**Kick-off: low-profile digital steering servo**

Our customer supplies steering sets to a large maker of 1/10 radio-controlled electric cars. The next chassis has too little height for a standard servo, so they need a low-profile digital one. Plan for 20,000 a year. It sells in the middle of the market and the price is reopened every year, so bought parts should be kinds that several makers sell.

**Performance at 6 V**
- 0.8 N m at stall, 0.27 N m continuously.
- 60° in 0.11 s, and 90° to each side of neutral.
- The link pulls at 8 mm from the output axis: 10 kg for a short time. A 7 mm setting is wanted too.
- At most 1° of play at the output.

**Fit**
- Four 4.5 mm mounting holes on 49 x 10 mm. The output is on the centre line, 13 mm from the nearer pair.
- The chassis posts leave 44 mm clear lengthwise. Width is 24 mm at most, depth below the mounting face 20 mm, and overall height 38 mm with everything that turns.
- Mass at most 50 g.
- The output takes standard 25-tooth, 5.9 mm arms with an M3 screw.
- Supply is 4.8 to 6 V, with pulse control, from a three-pin header: 0.64 mm square pins at 2.54 mm.

**Use**
- Tracks are dry and dusty. Keep grit out of the works.
- Wheels get jammed against kerbs, so a held stall must do no damage. The car's linkage has its own spring saver for crashes.
- People pull the lead: 20 N must not reach the electrical joints.
- Our repair bench must reach the electronics without disturbing the drive.

**Our shop**

We make small mechanisms, with our own moulding and gear cutting. Moulded features land within a 0.11 mm position zone; anything closer means tuning the tool. Assembly is by hand.

---

**What the steering link demands**

1. **Load cases.** At 8 mm, 0.8 N m is a 100 N pull, and the continuous 0.27 N m is 34 N. 60° in 0.11 s is 545°/s, or 91 rpm.

2. **Motor and ratio.** I choose a coreless 6 V motor, 17 mm across and 13 long, for its light rotor. It runs at 15,500 rpm and gives 6.8 mN m at stall behind the bridge. At 170:1 the speed is 15,500 / 170 = 91 rpm. With 70% efficiency assumed for the train, torque is 6.8 mN m x 170 x 0.7 = 0.8 N m. Continuously, 2.3 mN m gives 0.27 N m.

**Fitting 170:1 between the posts**

3. **Motor under the gears.** A motor standing the full height beside the train would leave 44 - 17 = 27 mm, less walls. The train is 32.9 mm long, so that fails. A motor lying down needs a right-angle mesh. I hang it upright under a deck, with the gears above and all axes parallel. The case is 41 x 20.6 mm.

4. **Four meshes on two pins.** With the last mesh at 14:37, only two more meshes would need about 8:1 each. An 80-tooth wheel at module 0.3 is 24.4 mm across, too wide for the case. Four meshes fit:

| Mesh | Module | Teeth | Centres, mm |
|---|---|---|---|
| Motor to first gear | 0.3 | 10:45 | 8.25 |
| First to second | 0.3 | 11:44 | 8.25 |
| Second to third | 0.3 | 12:43 | 8.25 |
| Third to output | 0.4 | 14:37 | 10.2 |

Equal centres in the first three let the train fold back. The first and third gears share the centre pin, and the second pin stands directly over the motor. A tower on the deck houses the motor pinion and carries that pin's foot. The second wheel is a hat whose hollow drum covers the tower, with 0.3 mm clear all round.

5. **Material follows torque.** The first wheel is aluminium 7075 and the second brass. The third wheel and the three pinions on pins are case-hardened 16MnCr5. The output gear is 42CrMo4: its teeth carry 0.8 N m / 7.4 mm = 108 N over a 3 mm face.

**Holding the output against the link**

6. **Two ball bearings.** Both are 6 x 10 mm; the lower is open and 2.5 mm wide, the upper sealed and 3 mm wide. Their centres are 9.65 mm apart. The link pulls 5.8 mm above the upper one, hardest from the 7 mm holes with 0.8 N m / 7 mm = 114 N, and the mesh adds 115 N. Each in its own worst direction, the upper takes 114 x 15.45/9.65 + 115 x 2.05/9.65 = 207 N, and the lower 159 N. The static rating is 218 N. With bearing and horn 2 mm lower the upper would take 232 N, so it stands up in a boss that rises 3.2 mm above the roof. Plain bushes would be cheaper, but their clearance would add to the play and wear would increase it.

7. **Load path to the chassis.** The mounting tabs belong to the top case, which also holds the upper bearing, so the larger load does not cross a seam. A sideways pull from the 7 mm holes, 15.25 mm above the tabs' middle, puts up to 114 x 15.25/10 x 36/49 = 128 N on a hole at the nearer tab: 128 x 4 / (8.8 x 2.5²/6) = 56 MPa at its root, about half the strength of moist PA6-GF30. The corner there is sharp and the load repeats, so it needs a fillet and a fatigue sum. Two tight 2.4 mm pegs carry the lower bearing's load across the seam. The bearing lies outside the line between them, so the nearer takes slightly more than that load, about 168 N: 168 / 4.5 = 37 MPa in shear if screw friction gives no help.

8. **Pin ends.** The centre pin puts about 98 N on its roof bush. Over 2 x 1.55 mm of contact that is 32 MPa, so the pins sit in brass, not directly in nylon. Ribs tie the roof bosses together.

9. **End stops.** A stop on the output gear meets two lugs under the roof at 95°, 5° past the controller's limit. At stall, 138 N over 1.47 x 1.9 mm gives 49 MPa on the nylon.

**Spending one degree of play**

10. **Tight last, free first.** Backlash in the last mesh counts in full at the output; in the first it is divided by 38. The teeth are thinned for 0.06, 0.05, 0.04 and 0.02 mm from motor to output. Together that is about 0.35° at the output. Pin clearance and centre errors bring my estimate to 0.9° in mid-tolerance. For servos that come out above 1° there is a second grade of third gear. Its pinion teeth are 0.02 mm thicker, which takes off 0.02 / 7.4 rad = 0.15°.

11. **Position sensing.** The potentiometer sits under the deck on the output axis. Its shaft passes up through the hollow boss of the lower bearing. Its split tab is 1.68 mm thick and springs in a 1.6 mm slot, so it adds no free play.

**Electronics, lead and dust**

12. **Board at the bottom.** A 0.8 mm board lies just inside the cover, cut away round the motor. Two pegs locate it and ribs of the cover clamp it. The bridge is rated 4 A against 2 A at stall. After 1 s of full drive without movement the controller cuts the current to 0.64 A, which is 0.64² x 3 ohm = 1.2 W in the motor. After 10 s it switches off until the command changes.

13. **Wires.** Three go to the potentiometer and two to the motor. They lie in loops, so the board lifts out with them attached. The three-core lead leaves through a rubber grommet with a slot smaller than the lead.

14. **Seams.** Both seams have lips 0.8 mm high. The upper lip is interrupted at the corner posts and one peg, and over 14.4 mm on each long side; the first gear slides in through one of these gaps. A bead of soft sealant round the upper seam closes them, and is renewed whenever the gear room is opened.

**Making**

- **Case sections:** moulded PA6-GF30, with 0.5° draft on the walls. A milled aluminium middle section would shed heat better but costs machine time on each one. The gear seats stay straight and are tuned to 0.02 mm, because the last mesh cannot accept the usual zone. The part tolerances still say 0.11 mm there and must follow.
- **Output gear:** metal injection moulded, so spline, stop and slot come with the blank. It is then tapped, hobbed, hardened and ground at the bearing seats. Hub and stop stay inside the tooth roots so that the hob passes.
- **First and third wheels:** blanked from strip, reamed and hobbed.
- **Second wheel, pinions and bushes:** turned from bar; the gears are then hobbed.
- **Horn and grommet:** moulded in PA6 and nitrile rubber. The label is die cut from PET film.
- **Bought:** motor, potentiometer, bearings, ground pins, screws, plug, contacts and sealant.

**Assembly**

1. Press the bushes into the deck. Fit the potentiometer from below and screw it fast.
2. Slide the first gear in sideways under the tower, then push in the centre pin.
3. Fit the motor from below, turning its pinion into mesh, and screw it to the deck.
4. Add the second pin and gear, then the output gear, then the third gear, whose wheel overhangs the output teeth. Grease.
5. Run a thin bead of soft sealant along the deck's edge, outside the lip. Lower the top case, with its bushes and bearing in place. The pegs guide it before the journal and pins enter.
6. Wire the board outside the case, push it onto its pegs and solder the motor's wires.
7. Fit the cover, four screws from below, the label, the horn and its screw.

For repair, the four screws free the cover. Then only the tight pegs hold the top case on; the sealant is too soft to count.

**Check against the brief**

- **0.8 N m stall, 10 kg at the link:** not shown, as it needs 69% from the train and I assume 70%. Train efficiency to be tested; below 69% the motor must be stronger. With the link in the 7 mm holes the upper bearing has only 5% in hand, so I depend on the car's spring saver, whose release load the customer has yet to give, and a link more than 0.9 mm above the horn's mid-plane would overload it there.
- **0.27 N m continuous:** open, for it rests on the same 70%; heating in a nylon case to be tested.
- **0.11 s per 60°:** doubtful even without load. The motor's free speed gives just 0.11 s, with nothing left for friction or starting, so a faster motor is needed; to be tested.
- **90° each side:** met, with stops at 95°.
- **7 mm setting:** not yet safe. The pull there is 114 N and the upper bearing takes 207 N of its 218 N. That is close enough to the rating that stall torque must be measured, in case the train beats the assumed 70%. A link on top of the horn sits over 1 mm above its mid-plane and overloads the bearing: the customer must say where it sits, or the bearing must grow.
- **1° of play:** to be tested. The 0.9° estimate is for mid-tolerance, so the worst units may exceed the limit. Play is measured on every servo, and any above 1° gets the third gear with thicker pinion teeth, which costs assembly time, fresh sealant and a graded stock. Those teeth use up the last mesh's own 0.02 mm, so the servo must then still turn freely over its whole travel. One that binds, or still has more than 1°, is not shipped.
- **Mounting holes and output position:** met, with 4.5 mm holes on 49 x 10 mm and 24.5 - 11.5 = 13 mm.
- **44 mm between posts:** met for the case, at 41 mm. The grommet reaches 21.8 mm from the centre against 22, which is no real margin, and the lead needs a gap between the posts at that end; the customer has to confirm it.
- **Width, depth, height:** met at 21 mm over the horn, 17.5 mm and 36.7 mm, against 24, 20 and 38 mm.
- **50 g:** estimated at 47 g, of which the lead's wires and the board's components are about 2.5 g; to be weighed.
- **Spline, screw, plug, supply:** met, with 25 teeth on 5.9 mm, M3, three ways at 2.54 mm, and 4.8 V feeding a 3.3 V rail. Pulse control is to be tested.
- **Dust:** to be tested. The lower seam is lipped and the lead is sealed. The upper seam's lip alone would leave gaps up to 14.4 mm long, which the sealant closes. An open upper bearing would let grit down the shaft; the sealed one leaves only the 0.01 mm between the shaft and its inner ring.
- **Held stall and 20 N on the lead:** to be tested. Winding heat over repeated jams has to be worked out first. Only the grommet's squeeze holds the lead; if it slips, add a clamp inside.
- **Access to the electronics:** to be tested. The board comes out from below, but the pegs' grip alone must keep the gear room shut while it is pulled off. If it opens, the deck needs its own screws to the top case.
- **Several sources:** met for bearings and screws, in common sizes; second sources for motor, potentiometer and the centre pin, whose 11.5 mm is no stock length, are still to be found.
- **Price:** not costed, nor is hand assembly of 20,000 a year worked out. Mould tuning is the main risk.

design.py (build123d, millimetres) builds the pieces and their assembly, and ends with product, the parts list, where each made piece names the folder of its shop programs. Its other words: bodies: what moves as one, the first standing still; joins: how the copies of a body hold; joints: a tree, each at 0 in the pose drawn; stops: copies that meet at the end of a range; couples: gears, screws, belts and cables; cables: drawn only; order: each copy with the way it comes from, and how far; show: about six seconds of the product at work; stands: false if it is held, hung or bolted down; mounted: what a wall, door or bench holds; yearly: how many are made in a year; spec: the ratings, loads, sizes and flows of such a product; drives: what moves each axis; tools: tool points with their payload; tolerances: datums, sizes and fits that matter, by piece. Part 1 of 2:

FILE: design.py
"""Low-profile digital servo: a coreless motor, four spur meshes and a potentiometer in a three-piece moulded case."""
from collections import namedtuple
from math import acos, copysign, cos, pi, radians, sin, tan

from build123d import *

# Case
CASE_L, CASE_W, CORNER_R, SHOULDER_R = 41, 20.6, 1, 0.4
ROOF_X0, ROOF_X1, ROOF_W, ROOF_CORNER_R, ROOF_BEVEL, ROOF_NOSE_D = -18.3, 17, 19.8, 1.2, 0.7, 17.4
SEAM_Z, DECK_Z, SHOULDER_Z, ROOF_Z = 3, 15.5, 25.3, 27.3  # heights of the two seams, the shoulder and the raised roof
TOP_WALL, MIDDLE_WALL, COVER_WALL, ROOF, DECK, FLOOR, RIB = 1.1, 1.2, 1.7, 1.2, 1.3, 0.9, 0.9
DRAFT, INSIDE_R, SEAM_BREAK, BREAK, LEAD_IN = 0.5, 0.4, 0.15, 0.1, 0.3
BOSS_D, BOSS_FOOT_Z, BOSS_Z, BOSS_HOLE, BOSS_DRAFT = 12.6, 24.7, 30.5, 6.6, 3  # boss for the upper bearing, from under the roof to well above it
LIP, LIP_H, REBATE, LIP_PLAY = 0.8, 0.8, 0.25, 0.1  # lips that keep dust out of both seams
PEG_XS, PEG_Y = (5.8, -12.5), 8.2  # two tight pegs on the deck locate the top case and take the shear across the seam
PEG_D, PEG_H, PEG_TIP, PEG_BOSS_D = 2.4, 4.5, 0.8, 4  # they enter before the journal and the gear pins do
PEGS = list(zip(PEG_XS, (-PEG_Y, PEG_Y)))
SLIP = 0.05  # on each side of a part that is dropped in
LIP_GAP = 14.4  # the first gear slides in through this gap in the deck's lip
SCREW_DX, SCREW_DY, POST_R = 36.2, 15.8, 2.1  # corner posts
SCREW_D, SCREW_L, SCREW_HOLE, SCREW_PILOT, SCREW_PILOT_L, SCREW_SEAT_Z = 2, 20, 2.2, 1.6, 8.5, 1.8  # case screws
UNDER_DECK_Z = DECK_Z - DECK

# Mounting tabs, with the standard servo pattern of four holes
TAB_L, TAB_W, TAB_R, TAB_EDGE_R, NOTCH_R, NOTCH_DEPTH = 55, 17.6, 1, 0.2, 2.5, 1.1
MOUNT_DX, MOUNT_DY, MOUNT_D = 49, 10, 4.5
TAB_Z, TAB_T = 17.5, 2.5

# Label
LABEL_X, LABEL_L, LABEL_W, LABEL_R, LABEL_MARGIN = -9.1, 14.2, 16, 0.5, 0.2
LABEL_T, LABEL_RECESS = 0.1, 0.15

# Gearing: 170 to 1 in four greased meshes
PRESSURE_ANGLE, BACKLASH = 20, 0.01  # off each tooth; the three fast wheels have more, so that they run free on moulded centres
Gear = namedtuple("Gear", "module teeth shift backlash", defaults=[BACKLASH])
MOTOR_PINION, FIRST_WHEEL = Gear(0.3, 10, 0.4), Gear(0.3, 45, -0.4, backlash=0.05)
FIRST_PINION, SECOND_WHEEL = Gear(0.3, 11, 0.4), Gear(0.3, 44, -0.4, backlash=0.04)
SECOND_PINION, THIRD_WHEEL = Gear(0.3, 12, 0.4), Gear(0.3, 43, -0.4, backlash=0.03)
THIRD_PINION, OUTPUT_WHEEL = Gear(0.4, 14, 0.3), Gear(0.4, 37, -0.3)  # a second grade of this pinion, for servos with over 1 degree of play, has teeth 0.02 thicker


def centres(pinion, wheel):
    return pinion.module * (pinion.teeth + wheel.teeth) / 2


def tip_d(gear):
    return gear.module * (gear.teeth + 2 + 2 * gear.shift)


def root_d(gear):
    return gear.module * (gear.teeth - 2.5 + 2 * gear.shift)


OUTPUT_X = 11.5
CENTRE_X = OUTPUT_X - centres(THIRD_PINION, OUTPUT_WHEEL)
SECOND_X = CENTRE_X - centres(SECOND_PINION, THIRD_WHEEL)
MOTOR_X = CENTRE_X - centres(MOTOR_PINION, FIRST_WHEEL)

# Pins, bushes and compound gears
PIN_D, CENTRE_PIN_L, SECOND_PIN_L = 2, 11.5, 8
PIN_PLAY = 0.02  # in the gears' reamed bores, of which the quench and the wheel's press take up to 0.015; in the reamed bushes the pins are a push fit, H7/h6
BUSH_D, BUSH_L, BUSH_PROUD, BUSH_BOSS_D = 3.6, 1.2, 0.1, 5.8
ROOF_BUSH_L, ROOF_BUSH_MOUTH = 2, 0.2  # at stall the centre pin puts 98 N on it: 32 MPa on the brass and 15 on the nylon
GEAR_BORE = PIN_D + PIN_PLAY
END_PLAY, PRESS = 0.1, 0.03  # at each thrust face; a shank, ground to h6, into its wheel
FIRST_WHEEL_T, FIRST_SEAT, FIRST_PINION_B = 0.9, 3, 2.1
SECOND_WHEEL_T, SECOND_SEAT, SECOND_PINION_B, SECOND_SHANK_L = 1.2, 3, 2.2, 2.5
DRUM_D, DRUM_H, HOLLOW_D, HOLLOW_H = 9, 4.6, 7, 2.3  # the second wheel's hat
THIRD_WHEEL_T, THIRD_SEAT, THIRD_PINION_B, THIRD_SHANK_L = 1.5, 4, 3.5, 1.6
DECK_BUSH_Z, TOWER_BUSH_Z = DECK_Z - 0.8, DECK_Z + 2.7
TOWER_D, WINDOW_Z, WINDOW_FROM, WINDOW_TO = 6.4, DECK_Z + 2, 1.1, 3.7  # tower over the motor pinion
FIRST_Z = DECK_BUSH_Z + BUSH_L + END_PLAY
SECOND_Z = TOWER_BUSH_Z + BUSH_L + END_PLAY
THIRD_Z = FIRST_Z + FIRST_WHEEL_T + FIRST_PINION_B + END_PLAY
ROOF_BUSH_Z = THIRD_Z + THIRD_PINION_B + THIRD_SHANK_L + END_PLAY

# Output gear and its bearings
Bearing = namedtuple("Bearing", "bore outside width")
BEARING, UPPER_BEARING, RING = Bearing(6, 10, 2.5), Bearing(6, 10, 3), 0.5  # MR106, open below and sealed above, static rating 218 N; at stall in the horn's inner holes the lower takes 159 N at most, the upper 207
LOWER_BEARING_Z, UPPER_BEARING_Z, BEARING_FIT = DECK_Z + 1.8, 26.7, 0.01
SEAT_PRESS = 0.03  # bushes, pegs and upper bearing into nylon; the moulds are tuned to 0.02 at these seats and their centres
SEAT_ZONE = 0.11  # position tolerance of the moulded gear seats, from the centre pin's seat
COLLAR_Z = UPPER_BEARING_Z - 2 * END_PLAY
DECK_BOSS_D, DECK_BOSS_BORE, SPIGOT_H, FOOT_D, FOOT_H = 6.8, 3.2, 2.3, 10, 0.8  # the deck's boss under the lower bearing
OUTPUT_HUB_D, OUTPUT_B, OUTPUT_COLLAR_D, RELIEF_D, RELIEF_H = 12.4, 3, 6.6, 9, 0.3
SPLINE_TEETH, SPLINE_D, SPLINE_ROOT_D, SPLINE_Z0, SPLINE_Z1 = 25, 5.9, 5.3, 30.5, 33.7  # the standard 25-tooth servo spline
SLOT_L, SLOT_W, SLOT_H = 4.4, 1.6, 2.2  # drives the potentiometer
HORN_THREAD, HORN_TAP_DRILL, HORN_TAP_L, HORN_DRILL_L = 3, 2.5, 5.6, 6.8  # M3
TRAVEL, OVERTRAVEL = 90, 5  # the controller's limit to each side of neutral, and from there to the stop; braking from full speed takes 3.3 degrees
STOP_R, STOP_W, STOP_Z = 6.6, 2, 24.3  # the stop on the output gear
LUG_T, LUG_Z, BUTTRESS_L, BUTTRESS_W = 1.6, 22.4, 3.5, 1.6  # the lugs under the roof that it meets flat on

# Horn and its screw
HORN_D, HORN_HOLE, HORN_HOLES, HORN_OUTER_R, HORN_INNER_R, HORN_ANGLE = 21, 1.6, 4, 8, 7, 25
HORN_Z, HORN_H, HORN_T, HORN_HUB_D, HORN_HUB_DRAFT, HORN_HUB_R = 30.8, 4.2, 2, 9, 2, 0.6
HORN_RECESS_D, HORN_RECESS_H, HORN_SCREW_HOLE = 6.7, 0.2, 3.2
SPLINE_GRIP = 0.03  # the nylon socket is tight by this on each side, so the horn pushes on without play
HEAD_D, CROSS_L, CROSS_W, CROSS_ANGLE = 6.3, 3.6, 0.8, 50
HEAD_H, HORN_SCREW_L = 1.9, 6

# Motor
MOTOR_D, MOTOR_L, MOTOR_PILOT_D, MOTOR_PILOT_H, MOTOR_SHAFT_D, MOTOR_SHAFT_L = 17, 13, 4.5, 0.8, 1.5, 3
MOTOR_SCREW_D, MOTOR_SCREW_L, MOTOR_SCREW_DY, MOTOR_SCREW_HOLE, MOTOR_TAP_L = 1.6, 3, 11, 1.8, 2.5
MOTOR_PINION_B, MOTOR_PINION_BORE = 1.6, 1.45  # pressed on the knurled shaft
MOTOR_LUG_X, MOTOR_LUG_Y, MOTOR_LUG_Z = 9.2, 1.6, 1.9  # solder lugs
POCKET_PLAY, POCKET_H, POCKET_W, POCKET_TIE_DX = 0.1, 6, 11.6, 13.4

# Potentiometer
POT_W, POT_H, POT_PILOT_D, POT_PILOT_H, POT_SHAFT_D, POT_TAB_H = 11, 4.5, 4.4, 0.6, 3, 2.3
POT_EAR_X, POT_EAR_T, POT_BOSS_D, POT_RIB_H = -7.3, 0.8, 3.2, 2.5
POT_SCREW_D, POT_SCREW_L, POT_SCREW_PILOT, POT_SCREW_PILOT_L, POT_SCREW_HOLE = 1.6, 4.5, 1.25, 4.3, 1.8
POT_LUG_Y, POT_LUG_PITCH, POT_LUG_H = -3.6, 1.5, 1.2
POT_TAB_W, POT_TAB_SLIT, POT_SLIT_L = 1.68, 0.5, 5  # the slit runs on down the shaft, so both legs spring against the slot at 0.7% strain

# Board
BOARD_X0, BOARD_X1, BOARD_W, BOARD_T, BOARD_CLEAR, BOARD_ARC_R = 0.4, 17.6, 17.6, 0.8, 0.2, 9.6
LEDGE_XS, LEDGE_Y, POST_T, POST_Y = (2, 14), 8, 1.4, 6.3  # it lies against two posts and two ledges of the middle case
BOARD_HOLE, BOARD_HOLE_Y, BOARD_PEG_D, BOARD_PEG_L = 1.2, 7.1, 1.3, 1.5  # a six-sided peg on each post locates it and grips with its corners, until the cover clamps it
LEAD_PAD_X, LEAD_PAD_PITCH, MOTOR_PAD_X, POT_PAD_Y = 15.6, 1.9, 5.4, -7.4
BOARD_Z = SEAM_Z + LIP_H + LIP_PLAY

# Lead, grommet and plug
WIRE_D = 1.35
MOTOR_WIRE_D, POT_WIRE_D = 0.7, 0.6
NECK_W, NECK_H, NECK_R = 6, 3.2, 0.8
LEAD_SLOT_W, LEAD_SLOT_H = 3.8, 1.1  # smaller than the lead, so the grommet grips it over its whole length
EXIT_W, EXIT_H = 5.7, 2.8  # the closed case squeezes its neck further
FLANGE_W, FLANGE_H, FLANGE_T, SLEEVE_L, SLEEVE_TAPER = 7.6, 3.8, 0.9, 1.4, 12
GROMMET_X = CASE_L / 2 - COVER_WALL
PLUG_L, PLUG_T, PLUG_AT, PLUG_LEAN, PLUG_DIP = 12.8, 2.6, (-13.3, 12.6, 11.6), 11, 7
GRIP_L, GRIP_W, GRIP_H = 2.4, 4, 0.3  # finger grip at the wires' end
PLUG_W, PLUG_PITCH, PLUG_BEVEL = 7.9, 2.54, 0.5  # the standard servo plug, for 0.64 square pins at 2.54
PLUG_CAVITY, PLUG_NOSE, PLUG_MOUTH = 1.9, 0.8, 1
CONTACT_L, CONTACT_W, CONTACT_BORE, LATCH_X, LATCH_L, LATCH_W = 10.6, 1.8, 0.7, 6, 2.6, 1.2

MIN_Z = (Align.CENTER, Align.CENTER, Align.MIN)
MAX_Z = (Align.CENTER, Align.CENTER, Align.MAX)


def up(z, x=0):
    return Plane((x, 0, z), x_dir=(1, 0, 0), z_dir=(0, 0, 1))


def down(z, x=0):
    return Plane((x, 0, z), x_dir=(1, 0, 0), z_dir=(0, 0, -1))


def lean(height):
    """What the draft takes off one side over this height."""
    return height * tan(radians(DRAFT))


def turned(points):
    """The half section of a round piece, from (radius, z) corners."""
    with BuildSketch(Plane.XZ) as section:
        with BuildLine():
            Polyline(*points, close=True)
        make_face()
    return section.sketch


def tooth_gaps(gear, plane):
    """All the gaps of an involute gear that has a tooth on +x."""
    angle, pitch_r = radians(PRESSURE_ANGLE), gear.module * gear.teeth / 2
    base_r, root_r, out_r = pitch_r * cos(angle), root_d(gear) / 2, tip_d(gear) / 2 + 0.03
    thickness = gear.module * (pi / 2 + 2 * gear.shift * tan(angle)) - gear.backlash

    def flank(r, side):
        roll = acos(min(base_r / r, 1))
        half = pi / gear.teeth - thickness / (2 * pitch_r) - (tan(angle) - angle) + tan(roll) - roll
        return r * cos(half), side * r * sin(half)

    start_r = max(base_r, root_r)
    radii = (start_r, start_r + 0.4 * (out_r - start_r), out_r)
    with BuildSketch() as gap:
        with BuildLine():
            for side in (1, -1):
                ThreePointArc(*(flank(r, side) for r in radii))
                if start_r > root_r:
                    Line(flank(root_r, side), flank(start_r, side))
            ThreePointArc(flank(root_r, 1), (root_r, 0), flank(root_r, -1))
            Polyline(flank(out_r, 1), (out_r + gear.module, 0), flank(out_r, -1))
        make_face()
    with BuildSketch(plane) as gaps:
        with PolarLocations(0, gear.teeth, 180 / gear.teeth):
            add(gap.sketch)
    return gaps.sketch


def spline_outline(plane, inset):
    """Straight serrations, with a land on each crest and in each root."""
    corners = [(d / 2 - inset, 2 * pi * (k + share) / SPLINE_TEETH) for k in range(SPLINE_TEETH)
               for d, share in ((SPLINE_D, -0.1), (SPLINE_D, 0.1), (SPLINE_ROOT_D, 0.4), (SPLINE_ROOT_D, 0.6))]
    with BuildSketch(plane) as spline:
        Polygon(*((r * cos(a), r * sin(a)) for r, a in corners), align=None)
    return spline.sketch


def seat(diameter, depth, lead_in=BREAK, taper=0):
    """A flat-bottomed hole down from z = 0, with a chamfer at its mouth; its floor is smaller by the taper a side."""
    with BuildPart() as hole:
        revolve(turned([(0, 0), (diameter / 2 + lead_in, 0), (diameter / 2, -lead_in), (diameter / 2 - taper, -depth), (0, -depth)]), Axis.Z)
    return hole.part


def peg(diameter, height, tip_l, tip_taper):
    """A straight peg up from z = 0, with a tapered tip."""
    with BuildPart() as part:
        revolve(turned([(0, 0), (diameter / 2, 0), (diameter / 2, height - tip_l), (diameter / 2 - tip_taper, height), (0, height)]), Axis.Z)
    return part.part


def crush_peg(across_corners, height):
    """A six-sided peg for a round hole, whose corners give."""
    with BuildPart() as part:
        with BuildSketch():
            RegularPolygon(across_corners / 2, 6, rotation=30)
        extrude(amount=height)
        add(peg(across_corners + BREAK, height, 2 * LEAD_IN, LEAD_IN), mode=Mode.INTERSECT)
    return part.part


def room_outline(plane, inset, post_r):
    """The inside of a case section: its outline less a wall, with a screw post filling each corner."""
    with BuildSketch(plane) as room:
        Rectangle(CASE_L - 2 * inset, CASE_W - 2 * inset)
        add(corner_posts(Plane.XY, post_r), mode=Mode.SUBTRACT)
    return room.sketch


def corner_posts(plane, radius):
    """Four rounded blocks that fill the corners, each reaching this far inward past its screw."""
    with BuildSketch(plane) as posts:
        with GridLocations(SCREW_DX + 2 * radius, SCREW_DY + 2 * radius, 2, 2):
            RectangleRounded(4 * radius, 4 * radius, radius)
    return posts.sketch


def drafted_room(z, height, wall):
    """The inside of a case section, open below and narrowing upward."""
    with BuildPart() as room:
        with BuildSketch(up(z)):
            Rectangle(CASE_L - 2 * wall, CASE_W - 2 * wall)
        extrude(amount=height, taper=DRAFT)
        fillet(room.edges().group_by(Axis.Z)[-1], INSIDE_R)
        extrude(corner_posts(down(z + height), POST_R + lean(height)), amount=height, taper=DRAFT, mode=Mode.SUBTRACT)
    return room.part


def roof_outline(plane, inset):
    """The raised roof, which swells round the output."""
    with BuildSketch(plane) as roof:
        with Locations(((ROOF_X0 + ROOF_X1) / 2, 0)):
            RectangleRounded(ROOF_X1 - ROOF_X0 - 2 * inset, ROOF_W - 2 * inset, max(ROOF_CORNER_R - inset, INSIDE_R))
        with Locations((OUTPUT_X, 0)):
            Circle(ROOF_NOSE_D / 2 - inset)
        fillet(roof.vertices().filter_by(lambda v: abs(v.X - ROOF_X1 + inset) < 0.01).sort_by(lambda v: abs(v.Y))[:2], CORNER_R)
    return roof.sketch


def stop_lugs(plane):
    """Two ribs whose faces lie where the output gear's stop arrives, each with a buttress behind it, clear of the upper bearing's way in."""
    with BuildSketch() as lug:
        with Locations(Rot(0, 0, TRAVEL + OVERTRAVEL) * Pos((BEARING.outside + BREAK) / 2, STOP_W / 2)):
            Rectangle(CASE_W / 2, LUG_T, align=(Align.MIN, Align.MIN))
            Rectangle(BUTTRESS_W, BUTTRESS_L, align=(Align.MIN, Align.MIN))
        Rectangle(CASE_L, ROOF_W - TOP_WALL / 2, mode=Mode.INTERSECT)
    with BuildSketch(plane) as lugs:
        add(lug.sketch)
        mirror(about=Plane.XZ)
    return lugs.sketch


def pinion_room(plane):
    """The bore that centres the motor and houses its pinion, open toward the first wheel."""
    with BuildSketch(plane) as room:
        Circle(MOTOR_PILOT_D / 2 + BEARING_FIT)
        with Locations((WINDOW_FROM, 0)):
            Rectangle(WINDOW_TO - WINDOW_FROM, TOWER_D, align=(Align.MIN, Align.CENTER))
    return room.sketch


def grommet_notch():
    """The opening for the lead, half in the middle case and half in the cover."""
    with BuildPart() as notch:
        with BuildSketch(Plane.YZ.offset(GROMMET_X - FLANGE_T)):
            with Locations((0, SEAM_Z)):
                RectangleRounded(EXIT_W, EXIT_H, NECK_R)
        extrude(amount=2 * FLANGE_T + COVER_WALL)
    return notch.part


def make_top_case():
    under_shoulder, under_roof = SHOULDER_Z - TOP_WALL, ROOF_Z - ROOF
    with BuildPart() as case:
        with BuildSketch(up(TAB_Z)):
            RectangleRounded(CASE_L, CASE_W, CORNER_R)
        extrude(amount=SHOULDER_Z - TAB_Z, taper=DRAFT)
        fillet(case.edges().group_by(Axis.Z)[-1], SHOULDER_R)
        with BuildSketch(down(TAB_Z)):
            RectangleRounded(CASE_L, CASE_W, CORNER_R)
        extrude(amount=TAB_Z - DECK_Z)
        chamfer(case.edges().group_by(Axis.Z)[0], SEAM_BREAK)
        # raised roof and label recess
        with BuildPart() as roof:
            extrude(roof_outline(up(under_shoulder), 0), amount=ROOF_Z - under_shoulder)
            chamfer(roof.edges().group_by(Axis.Z)[-1], ROOF_BEVEL)
        with BuildSketch(down(ROOF_Z, LABEL_X)):
            RectangleRounded(LABEL_L + 2 * LABEL_MARGIN, LABEL_W + 2 * LABEL_MARGIN, LABEL_R + LABEL_MARGIN)
        extrude(amount=LABEL_RECESS, mode=Mode.SUBTRACT)
        # mounting tabs
        with BuildPart() as tabs:
            with BuildSketch(up(TAB_Z)) as plan:
                RectangleRounded(TAB_L, TAB_W, TAB_R)
                with GridLocations(TAB_L + 2 * (NOTCH_R - NOTCH_DEPTH), 0, 2, 1):
                    Circle(NOTCH_R, mode=Mode.SUBTRACT)
                fillet(plan.vertices().filter_by(lambda v: NOTCH_DEPTH < abs(v.Y) < NOTCH_R), SHOULDER_R)
            extrude(amount=TAB_T)
            fillet(tabs.edges().group_by(Axis.Z)[-1], TAB_EDGE_R)
            with Locations(up(TAB_Z)):
                with GridLocations(MOUNT_DX, MOUNT_DY, 2, 2):
                    Hole(MOUNT_D / 2, TAB_T)
        # boss round the output
        with BuildSketch(up(ROOF_Z, OUTPUT_X)):
            Circle(BOSS_D / 2)
        extrude(amount=BOSS_Z - ROOF_Z, taper=BOSS_DRAFT)
        fillet(case.edges().group_by(Axis.Z)[-1], SHOULDER_R)
        # gear room
        add(drafted_room(DECK_Z, under_shoulder - DECK_Z, TOP_WALL), mode=Mode.SUBTRACT)
        with BuildPart(mode=Mode.SUBTRACT) as attic:
            extrude(roof_outline(up(under_shoulder - INSIDE_R), TOP_WALL), amount=under_roof - under_shoulder + INSIDE_R)
            fillet(attic.edges().group_by(Axis.Z)[-1], LEAD_IN)
            extrude(corner_posts(up(DECK_Z), POST_R + 2 * BREAK), amount=ROOF_Z - DECK_Z, mode=Mode.SUBTRACT)
        # bosses for the pin bushes and the bearing, tied by a rib along the case and one across it at the centre pin
        in_roof = under_roof + INSIDE_R
        with BuildSketch(up(ROOF_BUSH_Z + BUSH_PROUD)):
            with Locations((CENTRE_X, 0), (SECOND_X, 0)):
                Circle(BUSH_BOSS_D / 2)
        extrude(amount=in_roof - ROOF_BUSH_Z - BUSH_PROUD)
        with BuildSketch(up(BOSS_FOOT_Z)):
            with Locations((OUTPUT_X, 0)):
                Circle(BOSS_D / 2)
            with Locations(((OUTPUT_X + SECOND_X) / 2, 0)):
                Rectangle(OUTPUT_X - SECOND_X, RIB)
            with Locations((CENTRE_X, 0)):
                Rectangle(RIB, ROOF_W - TOP_WALL)
        extrude(amount=in_roof - BOSS_FOOT_Z)
        # stop lugs from the bearing's boss to the side walls; one is joined to the peg's socket beside it
        extrude(stop_lugs(up(LUG_Z, OUTPUT_X)), amount=in_roof - LUG_Z)
        with BuildSketch(up(LUG_Z, PEG_XS[0])):
            with Locations((0, -(ROOF_W - TOP_WALL) / 2)):
                Rectangle(PEG_BOSS_D / 2 + LUG_T, BUTTRESS_L, align=(Align.MIN, Align.MIN))
        extrude(amount=in_roof - LUG_Z)
        # sockets for the deck's pegs, cored on up to the roof
        for x, y in PEGS:
            with BuildSketch(up(DECK_Z)):
                with Locations((x, y)):
                    Circle(PEG_BOSS_D / 2)
                with Locations((x, copysign(CASE_W / 2, y))):
                    Rectangle(PEG_BOSS_D, CASE_W - 2 * PEG_Y)
                Rectangle(CASE_L, ROOF_W - TOP_WALL, mode=Mode.INTERSECT)
            extrude(amount=in_roof - DECK_Z, taper=-DRAFT)
        with Locations(*(Pos(x, y) * down(DECK_Z).location for x, y in PEGS)):
            add(seat(PEG_D - SEAT_PRESS, PEG_H, LEAD_IN), mode=Mode.SUBTRACT)
            add(seat(PEG_D - BREAK, under_roof - DECK_Z, BREAK, LEAD_IN), mode=Mode.SUBTRACT)
        # seats for bearing and bushes, and the screws' pilot holes
        with Locations(down(UPPER_BEARING_Z, OUTPUT_X)):
            Cylinder(UPPER_BEARING.outside / 2 + SLIP, UPPER_BEARING_Z - BOSS_FOOT_Z, align=MIN_Z, mode=Mode.SUBTRACT)  # guides the bearing to its seat
            add(seat(UPPER_BEARING.outside - SEAT_PRESS, UPPER_BEARING.width, SLIP + SEAT_PRESS / 2), mode=Mode.SUBTRACT)
            Cylinder(UPPER_BEARING.outside / 2 - RING, UPPER_BEARING.width + BREAK, align=MAX_Z, mode=Mode.SUBTRACT)
            Hole(BOSS_HOLE / 2, BOSS_Z - UPPER_BEARING_Z)
        with Locations(*(down(ROOF_BUSH_Z + BUSH_PROUD, x) for x in (CENTRE_X, SECOND_X))):
            add(seat(BUSH_D - SEAT_PRESS, ROOF_BUSH_L - BUSH_PROUD), mode=Mode.SUBTRACT)
        with Locations(down(DECK_Z)):
            with GridLocations(SCREW_DX, SCREW_DY, 2, 2):
                add(seat(SCREW_PILOT, SCREW_PILOT_L, LEAD_IN, lean(SCREW_PILOT_L)), mode=Mode.SUBTRACT)
    return case.part


def make_middle_case():
    """The deck carries the gears; motor, potentiometer and board lie under it"""
    height, across, pocket_r = DECK_Z - SEAM_Z, CASE_W - MIDDLE_WALL, MOTOR_D / 2 + POCKET_PLAY
    with BuildPart() as case:
        with BuildSketch(down(DECK_Z)):
            RectangleRounded(CASE_L, CASE_W, CORNER_R)
        extrude(amount=height, taper=DRAFT)
        add(drafted_room(SEAM_Z, UNDER_DECK_Z - SEAM_Z, MIDDLE_WALL), mode=Mode.SUBTRACT)
        extrude(room_outline(up(SEAM_Z), MIDDLE_WALL - REBATE, POST_R), amount=LIP_H + BREAK, mode=Mode.SUBTRACT)
        # lip for the top case, between the corner posts, and the pegs that locate it
        with BuildSketch(up(DECK_Z)):
            Rectangle(CASE_L - 2 * (TOP_WALL + LIP_PLAY), SCREW_DY - 2 * (POST_R + LEAD_IN))
            Rectangle(SCREW_DX - 2 * (POST_R + LEAD_IN), CASE_W - 2 * (TOP_WALL + LIP_PLAY))
            Rectangle(CASE_L - 2 * (TOP_WALL + LIP_PLAY + LIP), CASE_W - 2 * (TOP_WALL + LIP_PLAY + LIP), mode=Mode.SUBTRACT)
            with Locations((CENTRE_X, 0)):
                Rectangle(LIP_GAP, CASE_W, mode=Mode.SUBTRACT)
            with Locations((PEG_XS[1] + PEG_BOSS_D / 2 + LEAD_IN, PEG_Y)):
                Rectangle(2 * PEG_BOSS_D, PEG_BOSS_D, align=(Align.MAX, Align.CENTER), mode=Mode.SUBTRACT)
        extrude(amount=LIP_H)
        chamfer(case.edges().group_by(Axis.Z)[-1], SEAM_BREAK)
        with Locations(*((x, y, DECK_Z) for x, y in PEGS)):
            add(peg(PEG_D, PEG_H, PEG_TIP, LEAD_IN))
        # motor pocket: two curved walls, tied to the sides
        with BuildPart():
            with Locations((MOTOR_X, 0, UNDER_DECK_Z)):
                Cone(pocket_r + RIB, pocket_r + RIB + lean(POCKET_H), POCKET_H, align=MAX_Z)
                Box(CASE_L, POCKET_W, POCKET_H, align=MAX_Z, mode=Mode.INTERSECT)
        with BuildSketch(down(UNDER_DECK_Z, MOTOR_X)):
            with GridLocations(POCKET_TIE_DX, 0, 2, 1):
                Rectangle(RIB + 2 * lean(POCKET_H), across)
        extrude(amount=POCKET_H, taper=DRAFT)
        with Locations(down(UNDER_DECK_Z - POCKET_H, MOTOR_X)):
            add(seat(2 * (pocket_r + lean(POCKET_H)), POCKET_H, 2 * BREAK, lean(POCKET_H)), mode=Mode.SUBTRACT)
        # ribs that key the potentiometer, and the boss for its screw
        with BuildSketch(down(UNDER_DECK_Z, OUTPUT_X)):
            with GridLocations(POT_W + 2 * POCKET_PLAY + RIB, 0, 2, 1):
                Rectangle(RIB, across)
        extrude(amount=POT_RIB_H)
        with BuildSketch(down(UNDER_DECK_Z, OUTPUT_X + POT_EAR_X)):
            RectangleRounded(POT_BOSS_D + 3 * BREAK, POT_BOSS_D, INSIDE_R)
        extrude(amount=POT_H - POT_EAR_T, taper=DRAFT)
        with Locations(down(UNDER_DECK_Z - POT_H + POT_EAR_T, OUTPUT_X + POT_EAR_X)):
            add(seat(POT_SCREW_PILOT, POT_SCREW_PILOT_L, 2 * BREAK, lean(POT_SCREW_PILOT_L)), mode=Mode.SUBTRACT)
        # the board's seat: two ledges, and two posts with pegs
        board_top = BOARD_Z + BOARD_T
        for x, thickness, reach in ((LEDGE_XS[0], POST_T, POST_Y), (LEDGE_XS[1], RIB, LEDGE_Y)):
            with BuildSketch(up(board_top, x)):
                Rectangle(thickness, across)
                Rectangle(thickness, 2 * reach, mode=Mode.SUBTRACT)
            extrude(amount=UNDER_DECK_Z - board_top, taper=-DRAFT)
        with Locations(down(board_top, LEDGE_XS[0])):
            with GridLocations(0, 2 * BOARD_HOLE_Y, 1, 2):
                add(crush_peg(BOARD_PEG_D, BOARD_PEG_L))
        # tower over the motor pinion, with a window for the first wheel, and the holes for the motor's screws
        tower_top, pad_top = (z + BUSH_L - BUSH_PROUD for z in (TOWER_BUSH_Z, DECK_BUSH_Z))
        with BuildSketch(up(DECK_Z, MOTOR_X)):
            Circle(TOWER_D / 2)
        extrude(amount=tower_top - DECK_Z, taper=DRAFT)
        extrude(pinion_room(up(UNDER_DECK_Z, MOTOR_X)), amount=WINDOW_Z - UNDER_DECK_Z, mode=Mode.SUBTRACT)
        with Locations(up(DECK_Z, MOTOR_X)):
            with GridLocations(0, MOTOR_SCREW_DY, 1, 2):
                Hole(MOTOR_SCREW_HOLE / 2, DECK)
        # seats for the pin bushes
        with BuildSketch(up(DECK_Z, CENTRE_X)):
            Circle(BUSH_BOSS_D / 2)
        extrude(amount=pad_top - DECK_Z)
        with Locations((CENTRE_X, 0, pad_top), (SECOND_X, 0, tower_top)):
            add(seat(BUSH_D - SEAT_PRESS, BUSH_L - BUSH_PROUD), mode=Mode.SUBTRACT)
        # boss for the lower bearing, bored for the potentiometer's shaft and pilot; its foot and shoulder are cut back for the first wheel
        spigot_top = LOWER_BEARING_Z + SPIGOT_H
        for diameter, rise in ((FOOT_D, FOOT_H), (DECK_BOSS_D, LOWER_BEARING_Z - DECK_Z)):
            with BuildSketch(up(DECK_Z, OUTPUT_X)):
                Circle(diameter / 2)
                with Locations((-BEARING.bore / 2, 0)):
                    Rectangle(FOOT_D, FOOT_D, align=(Align.MAX, Align.CENTER), mode=Mode.SUBTRACT)
            extrude(amount=rise)
        with Locations(up(LOWER_BEARING_Z, OUTPUT_X)):
            add(peg(BEARING.bore - BEARING_FIT, SPIGOT_H, LEAD_IN, LEAD_IN))
        with Locations(down(UNDER_DECK_Z, OUTPUT_X)):
            bore_l = spigot_top - UNDER_DECK_Z
            Cone(DECK_BOSS_BORE / 2, DECK_BOSS_BORE / 2 + lean(bore_l), bore_l, align=MAX_Z, mode=Mode.SUBTRACT)
            add(seat(POT_PILOT_D + 2 * SLIP, POT_PILOT_H + BREAK), mode=Mode.SUBTRACT)
        # screw holes and the notch for the grommet
        with Locations(down(SEAM_Z)):
            with GridLocations(SCREW_DX, SCREW_DY, 2, 2):
                Cone(SCREW_HOLE / 2, SCREW_HOLE / 2 + lean(height), height, align=MAX_Z, mode=Mode.SUBTRACT)
        add(grommet_notch(), mode=Mode.SUBTRACT)
    return case.part


def make_bottom_cover():
    """A tray whose lip enters the middle case and shuts the board in"""
    narrower = lean(DECK_Z - SEAM_Z)
    with BuildPart() as cover:
        with BuildSketch(down(SEAM_Z)):
            RectangleRounded(CASE_L - 2 * narrower, CASE_W - 2 * narrower, CORNER_R - narrower)
        extrude(amount=SEAM_Z, taper=DRAFT)
        fillet(cover.edges().group_by(Axis.Z)[0], SHOULDER_R)
        chamfer(cover.edges().group_by(Axis.Z)[-1], SEAM_BREAK)
        extrude(room_outline(up(SEAM_Z), MIDDLE_WALL - REBATE + LIP_PLAY, POST_R + LIP_PLAY), amount=LIP_H)
        with BuildPart(mode=Mode.SUBTRACT) as room:
            extrude(room_outline(up(FLOOR), COVER_WALL, POST_R + RIB), amount=SEAM_Z + LIP_H - FLOOR)
            fillet(room.edges().group_by(Axis.Z)[0], 2 * BREAK)
        # the corners are stepped for the screw heads
        extrude(corner_posts(Plane.XY, POST_R), amount=SCREW_SEAT_Z, mode=Mode.SUBTRACT)
        with Locations(down(SCREW_SEAT_Z)):
            with GridLocations(SCREW_DX, SCREW_DY, 2, 2):
                add(seat(SCREW_HOLE, SEAM_Z - SCREW_SEAT_Z), mode=Mode.SUBTRACT)
        # ribs that clamp the board against the posts
        with BuildSketch(up(FLOOR, LEDGE_XS[0])):
            Rectangle(RIB, BOARD_W)
            Rectangle(RIB, 2 * LEDGE_Y, mode=Mode.SUBTRACT)
        extrude(amount=BOARD_Z - FLOOR)
        # notch for the grommet
        add(grommet_notch(), mode=Mode.SUBTRACT)
        with Locations((GROMMET_X, 0, SEAM_Z)):
            Box(2 * COVER_WALL, EXIT_W, LIP_H, align=MIN_Z, mode=Mode.SUBTRACT)
    return cover.part


def make_horn():
    with BuildPart() as horn:
        with BuildSketch(up(HORN_H - HORN_T)):
            Circle(HORN_D / 2)
        extrude(amount=HORN_T)
        fillet(horn.edges().group_by(Axis.Z)[-1], LEAD_IN)
        # hub
        with BuildSketch(down(HORN_H - HORN_T)):
            Circle(HORN_HUB_D / 2)
        extrude(amount=HORN_H - HORN_T, taper=HORN_HUB_DRAFT)
        fillet(horn.edges().filter_by(GeomType.CIRCLE).group_by(Axis.Z)[1].sort_by(SortBy.RADIUS)[0], HORN_HUB_R)
        # the screw's seat, and two rings of holes for the link
        with Locations(up(HORN_H)):
            CounterBoreHole(HORN_SCREW_HOLE / 2, HORN_RECESS_D / 2, HORN_RECESS_H, HORN_H)
            for radius, start in ((HORN_OUTER_R, 0), (HORN_INNER_R, 180 / HORN_HOLES)):
                with PolarLocations(radius, HORN_HOLES, HORN_ANGLE + start):
                    Hole(HORN_HOLE / 2, HORN_H)
        # splined socket with a lead-in
        extrude(spline_outline(Plane.XY, SPLINE_GRIP), amount=SPLINE_Z1 - HORN_Z, mode=Mode.SUBTRACT)
        Cone(SPLINE_D / 2 + BREAK, SPLINE_ROOT_D / 2 - BREAK, LEAD_IN + 2 * BREAK, align=MIN_Z, mode=Mode.SUBTRACT)
    return horn.part


def make_label():
    with BuildPart() as label:
        with BuildSketch():
            RectangleRounded(LABEL_L, LABEL_W, LABEL_R)
        extrude(amount=LABEL_T)
    return label.part


def output_blank():
    """Wheel, stop, shaft and spline in one, before the teeth are cut; z = 0 is the face of the hub that takes the lower bearing"""
    teeth, collar, spline, top = (z - LOWER_BEARING_Z for z in (THIRD_Z, COLLAR_Z, SPLINE_Z0, SPLINE_Z1))
    journal, tip, hub, deep = (BEARING.bore - BEARING_FIT) / 2, tip_d(OUTPUT_WHEEL) / 2, OUTPUT_HUB_D / 2, BEARING.width
    with BuildPart() as gear:
        extrude(spline_outline(up(spline), 0), amount=top - spline)
        revolve(turned([(SPLINE_ROOT_D / 2 - BREAK, top), (SPLINE_D / 2 + BREAK, top - LEAD_IN - 2 * BREAK), (SPLINE_D / 2 + BREAK, top)]), Axis.Z, mode=Mode.SUBTRACT)
        revolve(turned([(0, 0), (hub, 0), (hub, teeth), (tip, teeth), (tip, teeth + OUTPUT_B - BREAK), (tip - BREAK, teeth + OUTPUT_B), (OUTPUT_COLLAR_D / 2, teeth + OUTPUT_B),
                        (OUTPUT_COLLAR_D / 2, collar), (journal, collar), (journal, spline), (0, spline)]), Axis.Z)
        # the stop, which ends inside the teeth's roots
        with BuildSketch(up(teeth + OUTPUT_B)):
            Rectangle(STOP_R + LEAD_IN, STOP_W, align=(Align.MIN, Align.CENTER))
            Circle(STOP_R, mode=Mode.INTERSECT)
        extrude(amount=STOP_Z - THIRD_Z - OUTPUT_B)
        # underneath: the bearing's seat, a relief over its inner ring, and the slot that turns the potentiometer, with a lead-in
        with Locations(down(0)):
            add(seat(BEARING.outside - BEARING_FIT, deep, LEAD_IN), mode=Mode.SUBTRACT)
        Cylinder(RELIEF_D / 2, deep + RELIEF_H, align=MIN_Z, mode=Mode.SUBTRACT)
        with BuildSketch(up(deep + RELIEF_H)):
            SlotOverall(SLOT_L, SLOT_W)
        extrude(amount=SLOT_H, mode=Mode.SUBTRACT)
        with BuildSketch(up(deep + RELIEF_H)):
            SlotOverall(SLOT_L + 2 * LEAD_IN, SLOT_W + 2 * LEAD_IN)
        with BuildSketch(up(deep + RELIEF_H + LEAD_IN)):
            SlotOverall(SLOT_L, SLOT_W)
        loft(ruled=True, mode=Mode.SUBTRACT)
        # on top: the thread for the horn screw
        with Locations(up(top)):
            add(seat(HORN_THREAD, HORN_TAP_L, 2 * BREAK), mode=Mode.SUBTRACT)
            Hole(HORN_TAP_DRILL / 2, HORN_DRILL_L)
    return gear.part


def make_output_gear():
    with BuildPart() as gear:
        add(output_blank())
        extrude(tooth_gaps(OUTPUT_WHEEL, up(THIRD_Z - LOWER_BEARING_Z)), amount=OUTPUT_B, mode=Mode.SUBTRACT)
    return gear.part


def pinion(gear, width, wheel_bore, shank):
    """Teeth from z = 0, and above them the shank that is pressed into a wheel; where it stands above their roots, they run on through it."""
    tip, press, bore = tip_d(gear) / 2, (wheel_bore + PRESS) / 2, GEAR_BORE / 2
    with BuildPart() as part:
        revolve(turned([(bore, 0), (tip - BREAK, 0), (tip, BREAK), (tip, width), (press, width), (press, width + shank - BREAK), (press - BREAK, width + shank), (bore, width + shank)]), Axis.Z)
        extrude(tooth_gaps(gear, Plane.XY), amount=width + shank, mode=Mode.SUBTRACT)
    return part.part


def wheel(gear, thickness, bore):
    with BuildPart() as part:
        Cylinder(tip_d(gear) / 2, thickness, align=MIN_Z)
        with Locations(up(thickness)):
            add(seat(bore, thickness), mode=Mode.SUBTRACT)
        extrude(tooth_gaps(gear, Plane.XY), amount=thickness, mode=Mode.SUBTRACT)
    return part.part


def make_first_pinion():
    return pinion(FIRST_PINION, FIRST_PINION_B, FIRST_SEAT, FIRST_WHEEL_T)


def make_second_pinion():
    return pinion(SECOND_PINION, SECOND_PINION_B, SECOND_SEAT, SECOND_SHANK_L)


def make_third_pinion():
    return pinion(THIRD_PINION, THIRD_PINION_B, THIRD_SEAT, THIRD_SHANK_L)


def make_first_wheel():
    return wheel(FIRST_WHEEL, FIRST_WHEEL_T, FIRST_SEAT)


def make_third_wheel():
    return wheel(THIRD_WHEEL, THIRD_WHEEL_T, THIRD_SEAT)


def make_second_wheel():
    """A hat: its drum is hollow underneath, and covers the tower."""
    tip, drum, bore = tip_d(SECOND_WHEEL) / 2, DRUM_D / 2, SECOND_SEAT / 2
    with BuildPart() as part:
        revolve(turned([(HOLLOW_D / 2, 0), (tip, 0), (tip, SECOND_WHEEL_T), (drum, SECOND_WHEEL_T), (drum, DRUM_H - LEAD_IN), (drum - LEAD_IN, DRUM_H),
                        (bore + 2 * BREAK, DRUM_H), (bore, DRUM_H - 2 * BREAK), (bore, HOLLOW_H), (HOLLOW_D / 2, HOLLOW_H)]), Axis.Z)
        extrude(tooth_gaps(SECOND_WHEEL, Plane.XY), amount=SECOND_WHEEL_T, mode=Mode.SUBTRACT)
    return part.part


def make_motor_pinion():
    with BuildPart() as part:
        Cylinder(tip_d(MOTOR_PINION) / 2, MOTOR_PINION_B, align=MIN_Z)
        chamfer(part.edges().group_by(Axis.Z)[-1], BREAK)
        with Locations(up(MOTOR_PINION_B)):
            Hole(MOTOR_PINION_BORE / 2)
        extrude(tooth_gaps(MOTOR_PINION, Plane.XY), amount=MOTOR_PINION_B, mode=Mode.SUBTRACT)
    return part.part


def pin_bush(length, mouth):
    """The outside is knurled: its crests stand above this diameter and bite into the nylon"""
    with BuildPart() as bush:
        Cylinder(BUSH_D / 2, length, align=MIN_Z)
        chamfer(bush.edges().filter_by(GeomType.CIRCLE), BREAK)
        with Locations(up(length)):
            add(seat(PIN_D, length, mouth), mode=Mode.SUBTRACT)
    return bush.part


def make_bush():
    return pin_bush(BUSH_L, BREAK)


def make_roof_bush():
    return pin_bush(ROOF_BUSH_L, ROOF_BUSH_MOUTH)


def make_grommet():
    """The lead runs along x; the neck starts at x = 0."""
    neck = CASE_L / 2 - lean(DECK_Z - SEAM_Z) - GROMMET_X
    with BuildPart() as grommet:
        with BuildSketch(Plane.YZ):
            RectangleRounded(FLANGE_W, FLANGE_H, NECK_R)
        extrude(amount=-FLANGE_T)
        with BuildSketch(Plane.YZ):
            RectangleRounded(NECK_W, NECK_H, NECK_R)
        extrude(amount=neck + SLIP)
        with BuildSketch(Plane.YZ.offset(neck + SLIP)):
            RectangleRounded(FLANGE_W, FLANGE_H, NECK_R)
        extrude(amount=SLEEVE_L, taper=SLEEVE_TAPER)
        with BuildSketch(Plane.YZ.offset(-FLANGE_T)):
            SlotOverall(LEAD_SLOT_W, LEAD_SLOT_H)
        extrude(amount=FLANGE_T + neck + SLIP + SLEEVE_L, mode=Mode.SUBTRACT)
    return grommet.part


def make_board():
    """Cut away round the motor and the screw posts"""
    with BuildPart() as board:
        with BuildSketch():
            with Locations((BOARD_X0, 0)):
                Rectangle(BOARD_X1 - BOARD_X0, BOARD_W, align=(Align.MIN, Align.CENTER))
            with Locations((MOTOR_X, 0)):
                Circle(BOARD_ARC_R, mode=Mode.SUBTRACT)
            with Locations((LEDGE_XS[0], 0)):
                with GridLocations(0, 2 * BOARD_HOLE_Y, 1, 2):
                    Circle(BOARD_HOLE / 2, mode=Mode.SUBTRACT)
        extrude(amount=BOARD_T)
        extrude(corner_posts(Plane.XY, POST_R + BOARD_CLEAR), amount=BOARD_T, mode=Mode.SUBTRACT)
    return board.part


# Bought parts

def make_pin(diameter, length):
    with BuildPart() as pin:
        Cylinder(diameter / 2, length, align=MIN_Z)
        chamfer(pin.edges().filter_by(GeomType.CIRCLE), 0.15)
    return pin.part


def make_ring(bearing, outer):
    """One ring of a ball bearing; balls, cage and any seals are one with the outer"""
    inside, outside, width = bearing.bore / 2, bearing.outside / 2, bearing.width
    with BuildPart() as ring:
        if outer:
            revolve(turned([(inside + RING + 0.02, 0.15), (outside - RING, 0.15), (outside - RING, 0), (outside - BREAK, 0), (outside, BREAK), (outside, width - BREAK),
                            (outside - BREAK, width), (outside - RING, width), (outside - RING, width - 0.15), (inside + RING + 0.02, width - 0.15)]), Axis.Z)
        else:
            revolve(turned([(inside, 0.15), (inside + 0.15, 0), (inside + RING, 0), (inside + RING, width), (inside + 0.15, width), (inside, width - 0.15)]), Axis.Z)
    return ring.part


def make_screw(diameter, length, head_d, head_h, cross_l, cross_w, point=0.0):
    """A screw with a domed head and a cross recess; z = 0 is under the head."""
    tip = (diameter / 10, -length + point) if point else (diameter * 0.38, -length + diameter * 0.12)
    with BuildPart() as screw:
        with BuildSketch(Plane.XZ):
            with BuildLine():
                Polyline((0, head_h), (0, -length), (tip[0], -length), (diameter / 2, tip[1]), (diameter / 2, 0), (head_d / 2, 0), (head_d / 2, 0.45 * head_h))
                ThreePointArc((head_d / 2, 0.45 * head_h), (0.41 * head_d, 0.79 * head_h), (0.27 * head_d, 0.95 * head_h))
                Line((0.27 * head_d, 0.95 * head_h), (0, head_h))
            make_face()
        revolve(axis=Axis.Z)
        for plane in (Plane.XZ, Plane.YZ):
            with BuildSketch(plane):
                Polygon((-cross_l / 2, head_h), (-cross_w / 2, 0.15 * head_h), (cross_w / 2, 0.15 * head_h), (cross_l / 2, head_h), align=None)
            extrude(amount=cross_w / 2, both=True, mode=Mode.SUBTRACT)
        with Locations(up(head_h)):
            Cone(0.4 * cross_w, 1.05 * cross_w, 0.8 * head_h, align=MAX_Z, mode=Mode.SUBTRACT)
    return screw.part


def make_motor():
    """z = 0 is the mounting face."""
    lug = MOTOR_LUG_Z - UNDER_DECK_Z
    with BuildPart() as motor:
        Cylinder(MOTOR_D / 2, MOTOR_L, align=MAX_Z)
        fillet(motor.edges().filter_by(GeomType.CIRCLE), 0.4)
        Cylinder(MOTOR_PILOT_D / 2, MOTOR_PILOT_H, align=MIN_Z)
        chamfer(motor.edges().group_by(Axis.Z)[-1], 0.3)
        with Locations(up(MOTOR_PILOT_H)):
            Hole(MOTOR_SHAFT_D / 2 + 0.01, MOTOR_L - 1)
        with GridLocations(0, MOTOR_SCREW_DY, 1, 2):
            Hole(MOTOR_SCREW_D / 2, MOTOR_TAP_L)
        with Locations(*((MOTOR_LUG_X, side * MOTOR_LUG_Y, lug - MOTOR_WIRE_D / 2) for side in (1, -1))):
            Box(2, 1.2, 0.2, align=(Align.MAX, Align.CENTER, Align.MAX))
    return motor.part


def make_motor_shaft():
    with BuildPart() as shaft:
        with Locations(up(MOTOR_SHAFT_L)):
            Cylinder(MOTOR_SHAFT_D / 2, MOTOR_SHAFT_L + MOTOR_L - MOTOR_PILOT_H - 1.1, align=MAX_Z)
        chamfer(shaft.edges().group_by(Axis.Z)[-1], 0.15)
    return shaft.part


def make_potentiometer():
    """z = 0 is the face that lies against the deck."""
    with BuildPart() as pot:
        with BuildSketch():
            RectangleRounded(POT_W, POT_W, 1)
        extrude(amount=-POT_H)
        Cylinder(POT_PILOT_D / 2, POT_PILOT_H, align=MIN_Z)
        chamfer(pot.edges().group_by(Axis.Z)[-1], 0.2)
        with BuildSketch(up(-POT_H)):
            with Locations((POT_EAR_X, 0)):
                Circle(POT_BOSS_D / 2 - BREAK)
                Rectangle(POT_BOSS_D, POT_BOSS_D - 2 * BREAK, align=(Align.MIN, Align.CENTER))
                Circle(POT_SCREW_HOLE / 2, mode=Mode.SUBTRACT)
        extrude(amount=POT_EAR_T)
        with Locations(up(POT_PILOT_H)):
            Hole(POT_SHAFT_D / 2 + 0.01, POT_H - 0.5)
        with Locations((0, POT_LUG_Y, -POT_H)):
            with GridLocations(POT_LUG_PITCH, 0, 3, 1):
                Box(0.8, 0.3, POT_LUG_H, align=MAX_Z)
    return pot.part


def make_potentiometer_shaft():
    top = LOWER_BEARING_Z + BEARING.width + RELIEF_H + SLOT_H - 0.2 - UNDER_DECK_Z
    with BuildPart() as shaft:
        with Locations(up(top)):
            Cylinder(POT_SHAFT_D / 2, top + POT_H - POT_PILOT_H - 0.55, align=MAX_Z)
            with GridLocations(0, POT_TAB_W + POT_SHAFT_D, 1, 2):
                Box(POT_SHAFT_D, POT_SHAFT_D, POT_TAB_H, align=MAX_Z, mode=Mode.SUBTRACT)
        chamfer(shaft.edges().group_by(Axis.Z)[-1], 0.2)
        with Locations(up(top)):
            Box(POT_SHAFT_D, POT_TAB_SLIT, POT_SLIT_L, align=MAX_Z, mode=Mode.SUBTRACT)
    return shaft.part


def make_plug():
    """The wires enter at x = 0; the three ways lie one above the other."""
    with BuildPart() as plug:
        with BuildSketch(Plane.YZ) as section:
            Rectangle(PLUG_T, PLUG_W)
            chamfer(section.vertices().group_by(Axis.X)[0], PLUG_BEVEL)
        extrude(amount=PLUG_L)
        with Locations((0, -PLUG_T / 2, 0)):
            Box(GRIP_L, GRIP_H, GRIP_W, align=(Align.MIN, Align.MAX, Align.CENTER))
        with Locations(*((0, 0, k * PLUG_PITCH) for k in (-1, 0, 1))):
            Box(PLUG_L - PLUG_NOSE, PLUG_CAVITY, PLUG_CAVITY, align=(Align.MIN, Align.CENTER, Align.CENTER), mode=Mode.SUBTRACT)
            Box(PLUG_L, PLUG_MOUTH, PLUG_MOUTH, align=(Align.MIN, Align.CENTER, Align.CENTER), mode=Mode.SUBTRACT)
            with Locations((LATCH_X, 0, 0)):
                Box(LATCH_L, PLUG_T, LATCH_W, align=(Align.MIN, Align.MIN, Align.CENTER), mode=Mode.SUBTRACT)
    return plug.part


def make_contact():
    """A crimp barrel, a box socket, and a lance that springs into the plug's window."""
    start = PLUG_L - PLUG_NOSE - CONTACT_L
    with BuildPart() as contact:
        with BuildSketch(Plane.YZ.offset(start)):
            Circle(CONTACT_W / 2)
        extrude(amount=CONTACT_L / 2)
        with BuildSketch(Plane.YZ.offset(PLUG_L - PLUG_NOSE)):
            Rectangle(CONTACT_W, CONTACT_W)
            Rectangle(CONTACT_BORE, CONTACT_BORE, mode=Mode.SUBTRACT)
        extrude(amount=-0.65 * CONTACT_L)
        with BuildSketch(Plane.YZ.offset(start)):
            Circle(WIRE_D / 2 + 0.02)
        extrude(amount=CONTACT_L / 4, mode=Mode.SUBTRACT)
        with BuildSketch():
            Polygon((LATCH_X + SLIP, CONTACT_W / 2 - BREAK), (LATCH_X + LATCH_L - 0.3, CONTACT_W / 2 - BREAK), (LATCH_X + SLIP, PLUG_T / 2 - SLIP), align=None)
        extrude(amount=LATCH_W / 2 - BREAK, both=True)
    return contact.part

PLUG_PLACE = Pos(PLUG_AT) * Rot(0, PLUG_DIP, 0) * Rot(-PLUG_LEAN, 0, 0)
FLIP = Rot(180, 0, 0)

if __name__ == "__main__":
    bush, roof_bush, contact = make_bush(), make_roof_bush(), make_contact()
    case_screw = make_screw(SCREW_D, SCREW_L, 3.8, 1.66, 2.2, 0.5, 1.6)
    motor_screw = make_screw(MOTOR_SCREW_D, MOTOR_SCREW_L, 3.2, 1.3, 1.7, 0.4)
    assembly = Compound(children=[
        Location((0, 0, 0)) * make_middle_case(),  # Middle case-1
        Location((0, 0, 0)) * make_top_case(),  # Top case-1
        Location((0, 0, 0)) * make_bottom_cover(),  # Bottom cover-1
        Location((LABEL_X, 0, ROOF_Z - LABEL_RECESS)) * make_label(),  # Label-1
        *[Pos(x, y, SCREW_SEAT_Z) * FLIP * case_screw for x in (-SCREW_DX / 2, SCREW_DX / 2) for y in (-SCREW_DY / 2, SCREW_DY / 2)],  # Case screw
        Location((CENTRE_X, 0, DECK_BUSH_Z)) * bush,  # Bush-1
        Location((SECOND_X, 0, TOWER_BUSH_Z)) * bush,  # Bush-2
        *[Pos(x, 0, ROOF_BUSH_Z + ROOF_BUSH_L) * FLIP * roof_bush for x in (CENTRE_X, SECOND_X)],  # Roof bush
        Location((CENTRE_X, 0, DECK_BUSH_Z)) * make_pin(PIN_D, CENTRE_PIN_L),  # Centre pin-1
        Location((SECOND_X, 0, TOWER_BUSH_Z)) * make_pin(PIN_D, SECOND_PIN_L),  # Second pin-1
        Location((MOTOR_X, 0, UNDER_DECK_Z)) * make_motor(),  # Motor-1
        Location((MOTOR_X, 0, UNDER_DECK_Z)) * make_motor_shaft(),  # Motor shaft-1
        Location((MOTOR_X, 0, UNDER_DECK_Z + MOTOR_SHAFT_L - MOTOR_PINION_B)) * make_motor_pinion(),  # Motor pinion-1
        *[Pos(MOTOR_X, side * MOTOR_SCREW_DY / 2, DECK_Z) * motor_screw for side in (1, -1)],  # Motor screw
        Location((CENTRE_X, 0, FIRST_Z)) * make_first_wheel(),  # First wheel-1
        Pos(CENTRE_X, 0, FIRST_Z + FIRST_WHEEL_T + FIRST_PINION_B) * FLIP * make_first_pinion(),  # First pinion-1
        Location((SECOND_X, 0, SECOND_Z + SECOND_SHANK_L - DRUM_H)) * make_second_wheel(),  # Second wheel-1
        Pos(SECOND_X, 0, SECOND_Z + SECOND_SHANK_L + SECOND_PINION_B) * FLIP * make_second_pinion(),  # Second pinion-1
        Location((CENTRE_X, 0, THIRD_Z)) * make_third_pinion(),  # Third pinion-1
        Location((CENTRE_X, 0, THIRD_Z + THIRD_PINION_B)) * make_third_wheel(),  # Third wheel-1
        Location((OUTPUT_X, 0, LOWER_BEARING_Z)) * make_output_gear(),  # Output gear-1
        Location((OUTPUT_X, 0, LOWER_BEARING_Z)) * make_ring(BEARING, False),  # Lower bearing inner-1
        Location((OUTPUT_X, 0, LOWER_BEARING_Z)) * make_ring(BEARING, True),  # Lower bearing outer-1
        Location((OUTPUT_X, 0, UPPER_BEARING_Z)) * make_ring(UPPER_BEARING, False),  # Upper bearing inner-1
        Location((OUTPUT_X, 0, UPPER_BEARING_Z)) * make_ring(UPPER_BEARING, True),  # Upper bearing outer-1
        Location((OUTPUT_X, 0, HORN_Z)) * make_horn(),  # Horn-1
        Pos(OUTPUT_X, 0, HORN_Z + HORN_H - HORN_RECESS_H) * Rot(0, 0, CROSS_ANGLE) * make_screw(HORN_THREAD, HORN_SCREW_L, HEAD_D, HEAD_H, CROSS_L, CROSS_W),  # Horn screw-1
        Location((OUTPUT_X, 0, UNDER_DECK_Z)) * make_potentiometer(),  # Potentiometer-1
        Location((OUTPUT_X, 0, UNDER_DECK_Z)) * make_potentiometer_shaft(),  # Potentiometer shaft-1
        Pos(OUTPUT_X + POT_EAR_X, 0, UNDER_DECK_Z - POT_H) * FLIP * make_screw(POT_SCREW_D, POT_SCREW_L, 3.04, 1.33, 1.7, 0.4, 1.28),  # Potentiometer screw-1
        Location((0, 0, BOARD_Z)) * make_board(),  # Board-1
        Location((GROMMET_X, 0, SEAM_Z)) * make_grommet(),  # Grommet-1
        PLUG_PLACE * make_plug(),  # Plug-1
        *[PLUG_PLACE * Pos(0, 0, k * PLUG_PITCH) * contact for k in (1, 0, -1)],  # Contact
    ])

# The lead is wound round the case under the tabs: the middle core's way, and the direction from it to the black core.
LEAD_WAY = [
    ((GROMMET_X - FLANGE_T, 0, SEAM_Z), (0, 1, 0)), ((21.8, 0, SEAM_Z), (0, 1, 0)), ((24.6, 0, 4.2), (0, 1, 0)), ((25.7, -0.2, 7.2), (0, 1, 0.1)),
    ((24.6, -2, 10.6), (0, 1, 0.9)), ((23, -5.6, 12.2), (0, 0.2, 1)), ((22, -9.6, 12.3), (0, 0, 1)), ((20, -11.9, 12.2), (0, 0, 1)), ((16.4, -13.9, 12), (0, 0, 1)),
    ((10.7, -15.1, 11.6), (0, 0, 1)), ((1.2, -15.3, 11), (0, 0, 1)), ((-7.3, -15.1, 10.2), (0, 0, 1)), ((-13.9, -14.1, 9.2), (0, 0, 1)), ((-18.6, -12.1, 8.2), (0, 0, 1)),
    ((-21.6, -9.4, 7.2), (0, 0, 1)), ((-23.4, -5, 6.2), (0.3, 0, 1)), ((-23.4, 5, 5.4), (0.3, 0, 1)), ((-21.6, 9.4, 5.2), (0, 0, 1)), ((-19.4, 11.5, 5.2), (0, 0, 1)),
    ((-15.5, 13.8, 5.2), (0, 0, 1)), ((-10.7, 15, 5.2), (0, 0, 1)), ((-4.9, 15.3, 5.2), (0, 0, 1)), ((1.8, 15, 5.4), (0, 0, 1)), ((8.5, 14.4, 5.8), (0, 0, 1)),
    ((14.2, 13.6, 6.3), (0, 0, 1)), ((18.3, 12.4, 6.8), (0, 0, 1)), ((21.1, 10.2, 7.2), (0, 0, 1)), ((22.1, 5.5, 7.5), (0, 0, 1)), ((22.1, -5.5, 7.5), (0, 0, 1)),
    ((21.1, -10.2, 7.3), (0, 0, 1)), ((18, -12.3, 7), (0, 0.4, 1)), ((13, -13.3, 6.6), (0, 0.6, 1)), ((7.3, -13.7, 6.2), (0, 0.5, 1)), ((-0.4, -13.4, 5.8), (0, 0.2, 1)),
    ((-8.1, -13, 5.4), (0, 0, 1)), ((-14.8, -12.4, 4.8), (0, 0, 1)), ((-18.6, -11.7, 4.2), (0, 0, 1)), ((-21.3, -9.7, 3.6), (0, 0, 1)), ((-21.9, -4.5, 5), (0, 0, 1)),
    ((-21.9, 4.5, 10), (0, 0, 1)), ((-21.4, 9.8, 11.6), (0, 0, 1)), ((-18.4, 11.8, 12), (0, 0.2, 1)),
]
